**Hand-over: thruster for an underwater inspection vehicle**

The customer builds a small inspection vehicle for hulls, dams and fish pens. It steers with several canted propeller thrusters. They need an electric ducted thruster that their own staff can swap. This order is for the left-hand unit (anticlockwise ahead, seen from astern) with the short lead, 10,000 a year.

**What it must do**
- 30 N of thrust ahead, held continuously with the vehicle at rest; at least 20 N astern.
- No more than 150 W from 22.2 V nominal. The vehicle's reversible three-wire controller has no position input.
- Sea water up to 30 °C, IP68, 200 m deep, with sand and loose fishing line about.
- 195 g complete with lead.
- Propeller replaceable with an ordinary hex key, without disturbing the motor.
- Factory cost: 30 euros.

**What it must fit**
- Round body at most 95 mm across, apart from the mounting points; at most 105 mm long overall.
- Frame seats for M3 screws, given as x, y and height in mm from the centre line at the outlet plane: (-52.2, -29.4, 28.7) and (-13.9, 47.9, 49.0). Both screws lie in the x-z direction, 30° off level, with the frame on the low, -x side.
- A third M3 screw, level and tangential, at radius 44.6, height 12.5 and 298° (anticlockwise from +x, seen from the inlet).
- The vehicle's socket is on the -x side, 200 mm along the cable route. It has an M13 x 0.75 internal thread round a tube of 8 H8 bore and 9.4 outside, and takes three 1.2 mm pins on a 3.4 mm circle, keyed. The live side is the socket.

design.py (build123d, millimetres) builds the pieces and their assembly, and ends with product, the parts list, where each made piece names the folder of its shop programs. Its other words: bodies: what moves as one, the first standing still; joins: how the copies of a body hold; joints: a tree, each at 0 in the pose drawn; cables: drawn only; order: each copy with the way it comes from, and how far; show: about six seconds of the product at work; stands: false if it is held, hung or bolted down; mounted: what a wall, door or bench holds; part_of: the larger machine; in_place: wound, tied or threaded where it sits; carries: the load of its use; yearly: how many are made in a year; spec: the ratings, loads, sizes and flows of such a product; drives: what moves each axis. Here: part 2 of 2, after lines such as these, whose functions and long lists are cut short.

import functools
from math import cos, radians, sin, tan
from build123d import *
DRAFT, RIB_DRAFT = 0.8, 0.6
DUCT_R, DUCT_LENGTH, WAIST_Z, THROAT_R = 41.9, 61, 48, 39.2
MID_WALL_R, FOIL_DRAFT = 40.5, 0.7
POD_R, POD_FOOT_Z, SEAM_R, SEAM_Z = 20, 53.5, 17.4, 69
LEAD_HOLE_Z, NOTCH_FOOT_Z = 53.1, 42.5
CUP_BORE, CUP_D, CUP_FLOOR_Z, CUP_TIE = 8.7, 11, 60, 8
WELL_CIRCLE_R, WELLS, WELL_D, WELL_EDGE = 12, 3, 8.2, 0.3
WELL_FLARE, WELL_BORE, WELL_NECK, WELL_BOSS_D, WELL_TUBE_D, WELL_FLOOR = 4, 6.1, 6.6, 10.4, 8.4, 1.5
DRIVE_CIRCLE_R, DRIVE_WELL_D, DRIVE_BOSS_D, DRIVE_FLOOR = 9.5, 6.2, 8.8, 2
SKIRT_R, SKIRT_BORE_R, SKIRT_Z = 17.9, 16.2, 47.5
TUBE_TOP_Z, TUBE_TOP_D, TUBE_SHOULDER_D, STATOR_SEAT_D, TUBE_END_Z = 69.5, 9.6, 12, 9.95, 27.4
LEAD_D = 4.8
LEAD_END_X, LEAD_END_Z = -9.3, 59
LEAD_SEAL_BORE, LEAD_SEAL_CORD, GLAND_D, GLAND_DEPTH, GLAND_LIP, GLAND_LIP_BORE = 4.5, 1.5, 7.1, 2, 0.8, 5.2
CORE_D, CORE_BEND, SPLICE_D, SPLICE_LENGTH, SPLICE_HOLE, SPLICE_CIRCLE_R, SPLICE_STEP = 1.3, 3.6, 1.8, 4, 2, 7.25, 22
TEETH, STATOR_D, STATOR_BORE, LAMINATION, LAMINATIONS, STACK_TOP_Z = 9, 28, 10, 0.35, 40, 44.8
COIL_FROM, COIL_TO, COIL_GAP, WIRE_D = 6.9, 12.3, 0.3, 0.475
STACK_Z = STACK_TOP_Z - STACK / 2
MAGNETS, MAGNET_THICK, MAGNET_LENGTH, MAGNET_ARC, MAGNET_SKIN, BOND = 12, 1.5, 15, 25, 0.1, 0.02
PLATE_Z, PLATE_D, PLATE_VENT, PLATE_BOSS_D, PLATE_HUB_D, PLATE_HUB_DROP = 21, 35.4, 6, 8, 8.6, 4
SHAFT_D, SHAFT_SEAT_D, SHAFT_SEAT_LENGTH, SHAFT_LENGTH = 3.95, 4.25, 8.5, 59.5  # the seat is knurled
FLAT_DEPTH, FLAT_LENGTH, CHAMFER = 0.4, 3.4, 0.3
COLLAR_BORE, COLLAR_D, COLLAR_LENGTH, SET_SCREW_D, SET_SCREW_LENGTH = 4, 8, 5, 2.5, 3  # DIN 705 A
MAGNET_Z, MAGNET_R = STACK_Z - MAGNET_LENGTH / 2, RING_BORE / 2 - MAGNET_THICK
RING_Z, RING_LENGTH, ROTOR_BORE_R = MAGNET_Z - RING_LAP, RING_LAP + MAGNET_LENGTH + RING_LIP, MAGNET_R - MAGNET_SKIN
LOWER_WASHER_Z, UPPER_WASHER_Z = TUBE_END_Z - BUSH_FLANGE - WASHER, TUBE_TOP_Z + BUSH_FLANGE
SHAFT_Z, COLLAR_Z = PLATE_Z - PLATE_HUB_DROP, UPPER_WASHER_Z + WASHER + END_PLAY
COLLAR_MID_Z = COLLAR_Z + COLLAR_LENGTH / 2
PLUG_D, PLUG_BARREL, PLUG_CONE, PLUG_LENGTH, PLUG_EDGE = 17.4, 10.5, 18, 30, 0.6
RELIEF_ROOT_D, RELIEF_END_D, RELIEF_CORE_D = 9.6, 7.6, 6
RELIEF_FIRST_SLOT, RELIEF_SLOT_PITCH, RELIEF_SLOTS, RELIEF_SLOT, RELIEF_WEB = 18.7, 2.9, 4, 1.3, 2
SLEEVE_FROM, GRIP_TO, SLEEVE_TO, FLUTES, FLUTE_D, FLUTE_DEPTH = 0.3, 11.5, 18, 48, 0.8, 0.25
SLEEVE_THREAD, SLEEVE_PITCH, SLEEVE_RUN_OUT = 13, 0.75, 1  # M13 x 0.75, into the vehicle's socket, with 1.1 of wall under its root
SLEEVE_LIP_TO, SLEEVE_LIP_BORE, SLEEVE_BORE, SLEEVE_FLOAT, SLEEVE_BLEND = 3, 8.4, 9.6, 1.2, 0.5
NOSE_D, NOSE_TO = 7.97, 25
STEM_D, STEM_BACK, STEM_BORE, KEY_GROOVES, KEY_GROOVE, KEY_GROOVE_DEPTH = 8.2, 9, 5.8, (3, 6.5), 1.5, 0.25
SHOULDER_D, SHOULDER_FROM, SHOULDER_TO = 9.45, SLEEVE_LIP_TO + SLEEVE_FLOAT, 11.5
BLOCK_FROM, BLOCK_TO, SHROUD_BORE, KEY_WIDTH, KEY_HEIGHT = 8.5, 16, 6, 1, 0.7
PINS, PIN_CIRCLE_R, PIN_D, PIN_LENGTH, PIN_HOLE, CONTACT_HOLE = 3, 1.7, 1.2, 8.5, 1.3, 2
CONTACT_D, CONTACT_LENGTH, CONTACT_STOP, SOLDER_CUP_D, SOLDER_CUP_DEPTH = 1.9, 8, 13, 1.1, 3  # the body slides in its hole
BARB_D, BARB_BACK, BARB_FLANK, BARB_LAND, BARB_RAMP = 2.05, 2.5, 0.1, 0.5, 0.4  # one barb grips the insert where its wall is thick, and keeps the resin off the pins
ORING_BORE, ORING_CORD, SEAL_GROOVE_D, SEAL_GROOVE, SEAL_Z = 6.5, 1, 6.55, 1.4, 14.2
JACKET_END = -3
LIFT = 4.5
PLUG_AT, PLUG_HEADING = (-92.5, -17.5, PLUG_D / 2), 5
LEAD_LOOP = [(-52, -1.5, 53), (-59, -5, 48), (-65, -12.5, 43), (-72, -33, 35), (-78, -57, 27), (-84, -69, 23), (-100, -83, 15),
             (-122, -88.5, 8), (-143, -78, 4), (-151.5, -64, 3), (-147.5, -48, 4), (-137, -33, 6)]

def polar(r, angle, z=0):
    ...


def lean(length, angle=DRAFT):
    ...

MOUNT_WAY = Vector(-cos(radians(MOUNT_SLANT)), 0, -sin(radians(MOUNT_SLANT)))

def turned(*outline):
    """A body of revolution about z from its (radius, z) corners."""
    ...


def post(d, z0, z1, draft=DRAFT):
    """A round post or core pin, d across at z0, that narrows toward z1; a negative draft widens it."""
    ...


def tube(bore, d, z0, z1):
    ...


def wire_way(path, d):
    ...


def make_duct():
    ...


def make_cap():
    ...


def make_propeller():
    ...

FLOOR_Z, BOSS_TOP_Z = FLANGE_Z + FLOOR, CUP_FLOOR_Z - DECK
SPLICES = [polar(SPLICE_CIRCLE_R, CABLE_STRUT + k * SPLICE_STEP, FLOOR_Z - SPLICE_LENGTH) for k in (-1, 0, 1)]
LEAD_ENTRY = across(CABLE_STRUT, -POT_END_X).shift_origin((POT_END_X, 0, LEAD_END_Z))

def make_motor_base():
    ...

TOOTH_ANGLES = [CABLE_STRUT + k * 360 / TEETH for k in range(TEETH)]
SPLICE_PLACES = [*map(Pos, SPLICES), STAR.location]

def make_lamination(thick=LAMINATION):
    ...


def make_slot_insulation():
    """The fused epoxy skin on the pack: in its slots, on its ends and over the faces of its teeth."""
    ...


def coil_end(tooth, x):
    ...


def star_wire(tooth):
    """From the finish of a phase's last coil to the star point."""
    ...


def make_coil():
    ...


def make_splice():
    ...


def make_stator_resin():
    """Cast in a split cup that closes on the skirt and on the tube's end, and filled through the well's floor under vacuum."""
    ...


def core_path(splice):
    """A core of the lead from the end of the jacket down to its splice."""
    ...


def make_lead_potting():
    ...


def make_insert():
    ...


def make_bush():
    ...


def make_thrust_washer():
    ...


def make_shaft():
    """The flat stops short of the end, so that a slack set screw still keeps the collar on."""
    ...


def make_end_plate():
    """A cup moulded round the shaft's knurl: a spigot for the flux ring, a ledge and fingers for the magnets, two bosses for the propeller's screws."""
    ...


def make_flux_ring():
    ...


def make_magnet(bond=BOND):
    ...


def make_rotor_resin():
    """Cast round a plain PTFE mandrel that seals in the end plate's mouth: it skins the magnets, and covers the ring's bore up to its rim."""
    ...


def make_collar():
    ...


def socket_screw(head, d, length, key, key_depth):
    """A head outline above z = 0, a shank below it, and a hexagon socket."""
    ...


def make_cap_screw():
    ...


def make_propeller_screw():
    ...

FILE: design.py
def make_set_screw():
    return socket_screw([(0, 0)], SET_SCREW_D, SET_SCREW_LENGTH, 1.3, 1.2)


# ---------------------------------------------------------------- plug

PIN_PLACES = [polar(PIN_CIRCLE_R, 60 + k * 360 / PINS) for k in range(PINS)]


def plug_stem(nose_d=NOSE_D):
    """The outside of the plug's insert, without its bores."""
    r, keys = STEM_D / 2, []
    for z in sorted(KEY_GROOVES, reverse=True):
        keys += [(r, -z - KEY_GROOVE / 2 - 0.1), (r - KEY_GROOVE_DEPTH, -z - KEY_GROOVE / 2), (r - KEY_GROOVE_DEPTH, -z + KEY_GROOVE / 2), (r, -z + KEY_GROOVE / 2 + 0.1)]
    return turned((0, -STEM_BACK), (r - CHAMFER, -STEM_BACK), (r, -STEM_BACK + CHAMFER), *keys, (r, SHOULDER_FROM), (SHOULDER_D / 2, SHOULDER_FROM), (SHOULDER_D / 2, SHOULDER_TO),
                  (nose_d / 2, SHOULDER_TO), (nose_d / 2, NOSE_TO - 0.6), (nose_d / 2 - 0.35, NOSE_TO), (0, NOSE_TO))


def stem_room():
    return post(STEM_BORE, BLOCK_FROM, -STEM_BACK, -DRAFT)


def contact_holes():
    with BuildPart() as holes:
        with Locations(*PIN_PLACES):
            add(turned((0, BLOCK_FROM), (CONTACT_HOLE / 2, BLOCK_FROM), (CONTACT_HOLE / 2, CONTACT_STOP), (PIN_HOLE / 2, CONTACT_STOP), (PIN_HOLE / 2, BLOCK_TO), (0, BLOCK_TO)))
    return holes.part


def shroud_room():
    with BuildPart() as room:
        add(post(SHROUD_BORE, BLOCK_TO, NOSE_TO, -DRAFT))
        with BuildSketch(Plane.XY.offset(BLOCK_TO)):
            with Locations((SHROUD_BORE / 2, 0)):
                Rectangle(2 * KEY_HEIGHT, KEY_WIDTH + 0.2)
        extrude(amount=NOSE_TO - BLOCK_TO - 1, taper=DRAFT, mode=Mode.SUBTRACT)
    return room.part


def make_plug_insert():
    with BuildPart() as insert:
        add(plug_stem())
        add(tube(SEAL_GROOVE_D, SHOULDER_D, SEAL_Z - SEAL_GROOVE / 2, SEAL_Z + SEAL_GROOVE / 2), mode=Mode.SUBTRACT)
        for room in (stem_room(), contact_holes(), shroud_room()):
            add(room, mode=Mode.SUBTRACT)
    return insert.part


def contact_barb():
    """The barb's (radius, z) corners, from its back to the foot of its ramp."""
    r, crest = CONTACT_D / 2, BARB_D / 2
    return [(r, -BARB_BACK - BARB_FLANK), (crest, -BARB_BACK), (crest, BARB_LAND - BARB_BACK), (r, BARB_LAND + BARB_RAMP - BARB_BACK)]


def make_contact():
    r, pin, cup = CONTACT_D / 2, PIN_D / 2, SOLDER_CUP_D / 2
    with BuildPart() as contact:
        add(turned((cup, -CONTACT_LENGTH), (r, -CONTACT_LENGTH), *contact_barb(), (r, -CHAMFER), (r - 0.1, 0), (pin, 0), (pin, PIN_LENGTH - 0.4), (pin - 0.3, PIN_LENGTH), (0, PIN_LENGTH),
                   (0, SOLDER_CUP_DEPTH - CONTACT_LENGTH + cup * tan(radians(31))), (cup, SOLDER_CUP_DEPTH - CONTACT_LENGTH)))
    return contact.part


def plug_core_path(place):
    """A core of the lead from the end of the jacket to its contact's solder cup."""
    return Edge.make_spline([place * 0.5 + Vector(0, 0, JACKET_END), place + Vector(0, 0, CONTACT_STOP - CONTACT_LENGTH)], tangents=[(0, 0, 1), (0, 0, 1)])


def make_plug_potting():
    with BuildPart() as potting:
        add(stem_room())
        add(post(LEAD_D, JACKET_END, -STEM_BACK, 0), mode=Mode.SUBTRACT)
        with Locations(*PIN_PLACES):
            add(post(CONTACT_D, CONTACT_STOP - CONTACT_LENGTH, BLOCK_FROM, 0), mode=Mode.SUBTRACT)
        for place in PIN_PLACES:
            add(wire_way(plug_core_path(place), CORE_D), mode=Mode.SUBTRACT)
    return potting.part


@functools.cache
def plug_body_outside():
    r = PLUG_D / 2
    with BuildPart() as body:
        add(turned((0, 0), (r - PLUG_EDGE, 0), (r, -PLUG_EDGE), (r, -PLUG_BARREL), (RELIEF_ROOT_D / 2, -PLUG_CONE + 0.3),
                   (RELIEF_END_D / 2, -PLUG_LENGTH + 1), (RELIEF_CORE_D / 2, -PLUG_LENGTH), (0, -PLUG_LENGTH)))
        for k in range(RELIEF_SLOTS):
            with BuildSketch(Plane.XY.offset(-RELIEF_FIRST_SLOT - k * RELIEF_SLOT_PITCH)):
                Circle(r)
                Circle(RELIEF_CORE_D / 2, mode=Mode.SUBTRACT)
                Rectangle(RELIEF_WEB, PLUG_D + 1, rotation=90 * k, mode=Mode.SUBTRACT)
            extrude(amount=RELIEF_SLOT / 2, both=True, mode=Mode.SUBTRACT)
    return body.part


def make_plug_body():
    with BuildPart() as body:
        add(plug_body_outside())
        add(plug_stem(), mode=Mode.SUBTRACT)
        add(post(LEAD_D, -STEM_BACK, -PLUG_LENGTH, 0), mode=Mode.SUBTRACT)
    return body.part


def sleeve_bore():
    return turned((0, SLEEVE_FROM), (SLEEVE_LIP_BORE / 2, SLEEVE_FROM), (SLEEVE_LIP_BORE / 2, SLEEVE_LIP_TO), (SLEEVE_BORE / 2, SLEEVE_LIP_TO),
                  (SLEEVE_BORE / 2 + lean(SLEEVE_TO - SLEEVE_LIP_TO, RIB_DRAFT), SLEEVE_TO), (0, SLEEVE_TO))


@functools.cache
def make_sleeve():
    r, thread, grip = PLUG_D / 2, SLEEVE_THREAD / 2, GRIP_TO - SLEEVE_FROM
    with BuildPart() as sleeve:
        add(turned((0, SLEEVE_FROM), (r - lean(grip) - 0.5, SLEEVE_FROM), (r - lean(grip), SLEEVE_FROM + 0.5), (r, GRIP_TO - 0.6), (r - 0.6, GRIP_TO), (thread, GRIP_TO),
                   (thread, SLEEVE_TO - 0.6), (thread - 0.6, SLEEVE_TO), (0, SLEEVE_TO)))
        fillet(sleeve.edges().filter_by(GeomType.CIRCLE).filter_by_position(Axis.Z, GRIP_TO, GRIP_TO).sort_by(SortBy.RADIUS)[0], SLEEVE_BLEND)
        with PolarLocations(r - FLUTE_DEPTH + FLUTE_D / 2, FLUTES, start_angle=180 / FLUTES):
            add(post(FLUTE_D, GRIP_TO - 1.2, 0, -DRAFT), mode=Mode.SUBTRACT)
        add(sleeve_bore(), mode=Mode.SUBTRACT)
    return sleeve.part


def o_ring(bore, cord):
    with BuildPart() as ring:
        Torus((bore + cord) / 2, cord / 2)
    return ring.part


def make_o_ring():
    return o_ring(ORING_BORE, ORING_CORD)


def make_lead_seal():
    return o_ring(LEAD_SEAL_BORE, LEAD_SEAL_CORD)


# ---------------------------------------------------------------- assembly


def at(z=0, angle=0, r=0):
    """A place on the thruster: height above the outlet rim, angle and radius."""
    return Location((0, 0, LIFT + z)) * Rot(0, 0, angle) * Pos(r, 0, 0)


PLUG_WAY = polar(1, PLUG_HEADING)
PLUG = Plane(origin=PLUG_AT, x_dir=(0, 0, 1), z_dir=PLUG_WAY).location
FLIP = Rot(180, 0, 0)
WELL_ANGLES, DRIVE_ANGLES = [k * 360 / WELLS for k in range(WELLS)], (0, 180)
INSERT_PLACES = [*[at(BOSS_TOP_Z, angle, WELL_CIRCLE_R) for angle in WELL_ANGLES], *[at(PLATE_Z, angle, DRIVE_CIRCLE_R) * FLIP for angle in DRIVE_ANGLES]]

if __name__ == "__main__":
    lamination, coil, splice, insert, bush, washer = make_lamination(), make_coil(), make_splice(), make_insert(), make_bush(), make_thrust_washer()
    magnet, cap_screw, propeller_screw, contact = make_magnet(), make_cap_screw(), make_propeller_screw(), make_contact()
    assembly = Compound(children=[
        at() * make_duct(),  # Duct-1
        at() * make_cap(),  # Cap-1
        at() * make_propeller(),  # Propeller-1
        at() * make_motor_base(),  # Motor base-1
        *[place * insert for place in INSERT_PLACES],  # Insert
        *[at(CUP_FLOOR_Z + WELL_FLOOR, angle, WELL_CIRCLE_R) * cap_screw for angle in WELL_ANGLES],  # Cap screw
        *[at(STACK_TOP_Z - (k + 1) * LAMINATION) * lamination for k in range(LAMINATIONS)],  # Stator lamination
        at() * make_slot_insulation(),  # Slot insulation-1
        *[at(STACK_Z, angle) * coil for angle in TOOTH_ANGLES],  # Stator coil
        *[at() * place * splice for place in SPLICE_PLACES],  # Splice
        at() * make_stator_resin(),  # Stator resin-1
        at() * make_lead_potting(),  # Lead potting-1
        at() * LEAD_ENTRY.offset(LEAD_SEAL_CORD / 2 - GLAND_DEPTH).location * make_lead_seal(),  # Lead seal-1
        at(TUBE_END_Z) * FLIP * bush,  # Bush-1
        at(TUBE_TOP_Z) * bush,  # Bush-2
        at(LOWER_WASHER_Z) * washer,  # Thrust washer-1
        at(UPPER_WASHER_Z) * washer,  # Thrust washer-2
        at(SHAFT_Z) * make_shaft(),  # Shaft-1
        at() * make_end_plate(),  # Rotor end plate-1
        at(RING_Z) * make_flux_ring(),  # Flux ring-1
        *[at(MAGNET_Z, k * 360 / MAGNETS) * magnet for k in range(MAGNETS)],  # Magnet
        at() * make_rotor_resin(),  # Rotor resin-1
        at(COLLAR_Z) * make_collar(),  # Shaft collar-1
        at(COLLAR_MID_Z, 0, SHAFT_D / 2 - FLAT_DEPTH + SET_SCREW_LENGTH) * Rot(0, 90, 0) * make_set_screw(),  # Set screw-1
        *[at(PLATE_Z - DRIVE_FLOOR, angle, DRIVE_CIRCLE_R) * FLIP * propeller_screw for angle in DRIVE_ANGLES],  # Propeller screw
        PLUG * make_plug_body(),  # Plug body-1
        PLUG * make_plug_insert(),  # Plug insert-1
        PLUG * make_plug_potting(),  # Plug potting-1
        *[PLUG * Pos(place.X, place.Y, CONTACT_STOP) * contact for place in PIN_PLACES],  # Contact
        PLUG * make_sleeve(),  # Locking sleeve-1
        PLUG * Pos(0, 0, SEAL_Z) * make_o_ring(),  # O-ring-1
    ])


def copies(name, count):
    return [f"{name}-{k + 1}" for k in range(count)]


def on_frame(point, *way):
    """A point of a cable, given from the thruster's datum."""
    return ["frame", list(Vector(point) + Vector(0, 0, LIFT)), *[list(Vector(w)) for w in way]]


def on_plug(point, *way):
    return ["frame", list((PLUG * Pos(point)).position), *[list(PLUG_WAY * w) for w in way]]


def wire(*points):
    return {"d": WIRE_D, "finish": "copper", "through": [on_frame(point) for point in points]}


def link(tooth):
    """From the finish of a coil, over the coil ends, to the start of the next coil of its phase."""
    arc = [polar(COIL_TO - 0.5 - k * 0.5, TOOTH_ANGLES[tooth % TEETH] + k * 20, LINK_Z) for k in range(1, 6)]
    return wire(coil_end(tooth, COIL_TO - 0.5), *arc, coil_end(tooth + 3, COIL_FROM + 0.9))


def core(k):
    path = core_path(SPLICES[k])
    return {"d": CORE_D, "finish": CORE_COLOURS[k], "through": [on_frame(path @ 0, (1, 0, 0)), *[on_frame(path @ f, path % f) for f in (0.3, 0.6)], on_frame(path @ 1, BELOW)]}


def plug_core(k):
    path = plug_core_path(PIN_PLACES[k])
    return {"d": CORE_D, "finish": CORE_COLOURS[k], "through": [on_plug(path @ 0, 1), on_plug(path @ 1, 1)]}


ABOVE, BELOW = [0, 0, 1], [0, 0, -1]
FRONT, BEHIND = list(PLUG_WAY), list(-PLUG_WAY)
FIRST_TEETH, CORE_COLOURS = (-1, 0, 1), ("blue plastic", "yellow plastic", "green plastic")
LINK_Z = SKIRT_Z + 1
# The lead has a polyurethane jacket, to which the well's resin bonds.
LEAD = {"d": LEAD_D, "finish": "black rubber", "through": [
    on_frame((LEAD_END_X, 0, LEAD_END_Z), (-1, 0, 0)), on_frame((-POD_R, 0, LEAD_END_Z), (-1, 0, 0)), on_frame((-MID_WALL_R, 0, LEAD_HOLE_Z - 0.6), MOUNT_WAY),
    *[["frame", list(point)] for point in LEAD_LOOP], on_plug((0, 0, -PLUG_LENGTH), 1), on_plug((0, 0, JACKET_END), 1)]}
STACK_COPIES, COILS, MAGNET_COPIES = copies("Stator lamination", LAMINATIONS), copies("Stator coil", TEETH), copies("Magnet", MAGNETS)
BASE_INSERTS, ROTOR_INSERTS = copies("Insert", WELLS), copies("Insert", len(INSERT_PLACES))[WELLS:]

product = {
    "name": "Underwater drone thruster, left hand, short lead",
    "yearly": 10000,
    "pieces": {
        "Duct": {"folder": "duct", "material": "PC-ABS", "finish": "#141414 plastic"},
        "Cap": {"folder": "cap", "material": "PC-ABS", "finish": "#141414 plastic"},
        "Propeller": {"folder": "propeller", "material": "PBT-GF30", "finish": "#c8571e plastic"},
        "Motor base": {"folder": "motor_base", "material": "PPS-GF40", "finish": "black plastic"},
        "Stator lamination": {"folder": "lamination", "material": "electrical steel M270-35A", "finish": "steel"},
        "Shaft": {"folder": "shaft", "material": "stainless steel 316", "finish": "stainless steel"},
        "Rotor end plate": {"folder": "end_plate", "material": "PPS-GF40", "finish": "black plastic"},
        "Flux ring": {"folder": "flux_ring", "material": "structural steel S355", "finish": "black paint"},
        "Plug insert": {"folder": "plug_insert", "material": "PBT-GF30", "finish": "#222222 plastic"},
        "Contact": {"folder": "contact", "material": "brass C360", "finish": "gold"},
        "Plug body": {"folder": "plug_body", "material": "TPU", "finish": "black rubber"},
        # The jaws of the mould form the thread; sleeve and jaws are drawn plain at its major diameter
        "Locking sleeve": {"folder": "sleeve", "material": "PBT-GF30", "finish": "#181818 plastic",
                           "threads": [{"male": True, "d": SLEEVE_THREAD, "pitch": SLEEVE_PITCH, "from": [0, 0, SLEEVE_TO], "to": [0, 0, GRIP_TO + SLEEVE_RUN_OUT]}]},
        "Slot insulation": {"bought": "epoxy insulating powder, class F", "material": "epoxy", "finish": "green plastic", "grams": 0.85},
        # The turns of a coil are drawn as one body
        "Stator coil": {"bought": "enamelled copper winding wire 0.475, class 200, 24 turns", "material": "copper", "finish": "copper", "grams": 1.55},
        "Splice": {"bought": "solder splice in an insulating shrink sleeve 1.8 x 4, 15 A, 300 V", "material": "polyolefin", "finish": "black plastic", "grams": 0.05},
        "Stator resin": {"bought": "epoxy potting resin, heat conducting, class F", "material": "epoxy", "finish": "clear", "grams": 6.3},
        "Rotor resin": {"bought": "epoxy potting resin, thin flowing", "material": "epoxy", "finish": "black plastic", "grams": 0.7},
        "Lead potting": {"bought": "polyurethane potting resin for cable joints, black", "material": "polyurethane resin", "finish": "black plastic", "grams": 0.8},
        "Plug potting": {"bought": "epoxy potting resin, fast curing", "material": "epoxy", "finish": "black plastic", "grams": 0.4},
        "Magnet": {"bought": "neodymium arc magnet N42SH 15 x 6.8 x 1.5, nickel and epoxy coated", "material": "neodymium", "finish": "dark grey paint", "grams": 1.1},
        "Bush": {"bought": "flanged polymer plain bearing 4 x 5.5 x 6, water lubricated", "material": "PTFE", "finish": "dark grey plastic", "grams": 0.15},
        "Thrust washer": {"bought": "shim washer DIN 988 4 x 8 x 0.5, stainless A4", "material": "stainless steel 316", "finish": "stainless steel", "grams": 0.15},
        "Shaft collar": {"bought": "shaft collar DIN 705 A 4, stainless A4", "material": "stainless steel 316", "finish": "stainless steel", "grams": 1.4,
                         "threads": [{"male": False, "d": SET_SCREW_D, "pitch": 0.45, "from": [COLLAR_D / 2, 0, COLLAR_LENGTH / 2], "to": [COLLAR_BORE / 2, 0, COLLAR_LENGTH / 2]}]},
        # Set screw and propeller screws go in with thread locker; the cap screws have a nylon patch, which spares the PC-ABS. Neither is drawn
        "Set screw": {"bought": "ISO4026 M2.5x3", "material": "stainless steel 316", "finish": "stainless steel"},
        "Cap screw": {"bought": "ISO7380 M3x8", "material": "stainless steel 316", "finish": "black stainless steel"},
        "Propeller screw": {"bought": "ISO4762 M3x6", "material": "stainless steel 316", "finish": "stainless steel"},
        "Insert": {"bought": "INSERT M3x5", "material": "stainless steel 316", "finish": "stainless steel"},
        "O-ring": {"bought": "ORING 6.5x1", "material": "rubber NBR"},
        "Lead seal": {"bought": "ORING 4.5x1.5", "material": "rubber NBR"},
    },
    "bodies": {
        "frame": ["Duct-1"],
        "rotor": ["Propeller-1", "Shaft-1", "Rotor end plate-1", "Flux ring-1", *MAGNET_COPIES, "Rotor resin-1", "Shaft collar-1", "Set screw-1",
                  *ROTOR_INSERTS, *copies("Propeller screw", 2), "Thrust washer-1"],
        "sleeve": ["Locking sleeve-1"],
    },
    "joints": [
        {"name": "propeller", "type": "hinge", "on": "frame", "moves": "rotor", "at": [0, 0, LIFT + STACK_Z], "axis": ABOVE},
        # The sleeve also floats 1.5 along the plug, between the body and the shoulder that it draws home
        {"name": "sleeve", "type": "hinge", "on": "frame", "moves": "sleeve", "at": list(PLUG_AT), "axis": list(PLUG_WAY)},
    ],
    "joins": [
        # The inserts are knurled and melted in, and drawn smooth
        *[[name, "Motor base-1", "press"] for name in BASE_INSERTS + copies("Bush", 2)],
        *[[name, "Rotor end plate-1", "press"] for name in ROTOR_INSERTS],
        # The laminations' varnish bonds them into one pack, which is keyed and glued on the tube
        *[[upper, lower, "glue"] for upper, lower in zip(STACK_COPIES, STACK_COPIES[1:])],
        *[[name, "Motor base-1", "glue"] for name in STACK_COPIES + ["Stator resin-1", "Lead potting-1"]],
        *[[name, "Stator resin-1", "glue"] for name in COILS + copies("Splice", PINS + 1) + ["Slot insulation-1"]],
        # The shaft's knurl is drawn smooth
        ["Rotor end plate-1", "Shaft-1", "overmould"], ["Flux ring-1", "Rotor end plate-1", "glue"],
        *[[name, "Flux ring-1", "glue"] for name in MAGNET_COPIES + ["Rotor resin-1"]],
        *[[name, "Plug insert-1", "press"] for name in copies("Contact", PINS)],
        *[[name, "Plug potting-1", "glue"] for name in copies("Contact", PINS) + ["Plug insert-1"]], ["Plug body-1", "Plug insert-1", "overmould"],
    ],
    # 250 rpm a volt, 0.036 N m an ampere under load, 0.58 ohm between leads (0.72 hot), 0.2 mH a phase: 22.2 V drive 10 A, 0.36 N m, up to 2900 rpm, and 23 V up to 3000.
    # The rated 0.32 N m takes 8.9 A and loses 57 W; at 0.9 K/W to the water the class F winding then runs 50 K above it.
    # With the vehicle at rest, propeller and bearings take 0.31 N m at 2800 rpm, for about 30 N of thrust, and 0.355 N m at 3000 rpm.
    "drives": [{"joint": "propeller", "by": ["Stator coil-1", "Magnet-1"], "rated": 0.32, "peak": 0.36, "speed": 18000, "brake": False}],
    # One rail: three phases from the vehicle's sensorless, reversible controller, 22.2 V (25.2 V full), 8.9 A rated, 10 A peak.
    # Each runs from a contact of the plug, by a 0.5 mm2 core of the lead and a splice, through three coils in series to the star point.
    # There is no brake, encoder or sensor; the controller limits the current and cuts out on a stall, and the vehicle's motor lock switches it off.
    "cables": [
        LEAD, *[core(k) for k in range(PINS)], *[plug_core(k) for k in range(PINS)],
        *[wire(splice, coil_end(tooth, COIL_FROM + 0.9)) for splice, tooth in zip(SPLICES, FIRST_TEETH)],
        *[link(tooth + step) for tooth in FIRST_TEETH for step in (0, 3)],
        *[wire(coil_end(tooth + 6, COIL_TO - 0.5), star_wire(tooth + 6) @ 1) for tooth in FIRST_TEETH],
    ],
    "order": [
        {"put": ["Duct-1"]},
        {"group": "plug", "steps": [
            {"put": ["Plug insert-1"]},
            {"put": copies("Contact", PINS), "from": BEHIND, "travel": 35},
            {"put": ["Plug potting-1"], "in_place": "poured"},
            {"put": ["Locking sleeve-1"], "from": BEHIND, "travel": 30},
            {"put": ["Plug body-1"], "from": BEHIND, "travel": 12},
            {"put": ["O-ring-1"], "from": FRONT, "travel": 15}]},
        {"group": "rotor", "steps": [
            {"put": ["Rotor end plate-1"]},
            {"put": ["Shaft-1"], "from": BELOW, "travel": 65},
            {"put": ROTOR_INSERTS, "from": BELOW, "travel": 15},
            {"put": ["Flux ring-1"], "from": ABOVE, "travel": 60},
            {"put": MAGNET_COPIES, "from": ABOVE, "travel": 50},
            {"put": ["Rotor resin-1"], "in_place": "poured"},
            {"put": ["Thrust washer-1"], "from": ABOVE, "travel": 55}]},
        # The stator is finished by itself: stacked by its tabs and bonded, coated, wound by a flyer from outside, and tested
        {"group": "stator", "steps": [
            {"put": STACK_COPIES[:1]},
            *[{"put": [name], "from": BELOW, "travel": 5} for name in STACK_COPIES[1:]],
            {"put": ["Slot insulation-1"], "in_place": "poured"},
            *[{"put": [name], "in_place": "wound"} for name in COILS]]},
        {"group": "motor", "steps": [
            {"put": ["Motor base-1"]},
            {"put": BASE_INSERTS, "from": ABOVE, "travel": 20},
            {"put": [f"Splice-{PINS + 1}"], "from": BELOW, "travel": 25},
            {"put": ["@stator"], "from": BELOW, "travel": 25},
            {"put": ["Lead seal-1"], "from": [-1, 0, 0], "travel": 10},
            # The lead is pushed through its seal; each joint is soldered and shrunk above the open well, then pushed down into its hole
            {"put": copies("Splice", PINS), "from": ABOVE, "travel": 25},
            {"put": ["Stator resin-1"], "in_place": "poured"},
            {"put": ["Lead potting-1"], "in_place": "poured"},
            {"put": ["Bush-1"], "from": BELOW, "travel": 10},
            {"put": ["Bush-2"], "from": ABOVE, "travel": 10},
            {"put": ["@rotor"], "from": BELOW, "travel": 60},
            {"put": ["Thrust washer-2"], "from": ABOVE, "travel": 10},
            {"put": ["Shaft collar-1"], "from": ABOVE, "travel": 10},
            {"put": ["Set screw-1"], "from": [1, 0, 0], "travel": 20}]},
        {"put": ["@motor"], "from": BELOW, "travel": 90},
        # The plug comes with the motor, on its lead: it is passed out between the struts and the lead is hooked in by the notch
        {"put": ["@plug"], "from": ABOVE, "travel": 100},
        {"put": ["Cap-1"], "from": ABOVE, "travel": 20},
        {"put": copies("Cap screw", WELLS), "from": ABOVE, "travel": 36},
        {"put": ["Propeller-1"], "from": BELOW, "travel": 60},
        {"put": copies("Propeller screw", 2), "from": BELOW, "travel": 35},
    ],
    "show": [
        {"move": {"sleeve": 360}, "seconds": 0.8},
        {"move": {"propeller": -1800}, "seconds": 3.2},
        {"move": {"propeller": -720}, "seconds": 2},
    ],
    "carries": [{"on": ["Propeller-1"], "newtons": 30, "way": ABOVE}],
    "stands": False,
    "mounted": ["Duct-1"],
    "part_of": "underwater inspection vehicle",
    "spec": {
        "grams": 195, "volts": 22.2, "watts": 150, "ip": 68,
        "mates": [["Locking sleeve-1", "M13x0.75"]],
        "loads": [{"joint": "propeller", "newton_metres": 0.3}],
        "flows": [{"of": "sea water", "in": list(polar(30, 0, LIFT + DUCT_LENGTH - 2)), "out": list(polar(30, 0, LIFT + 2)), "bore": 15}],
    },
}
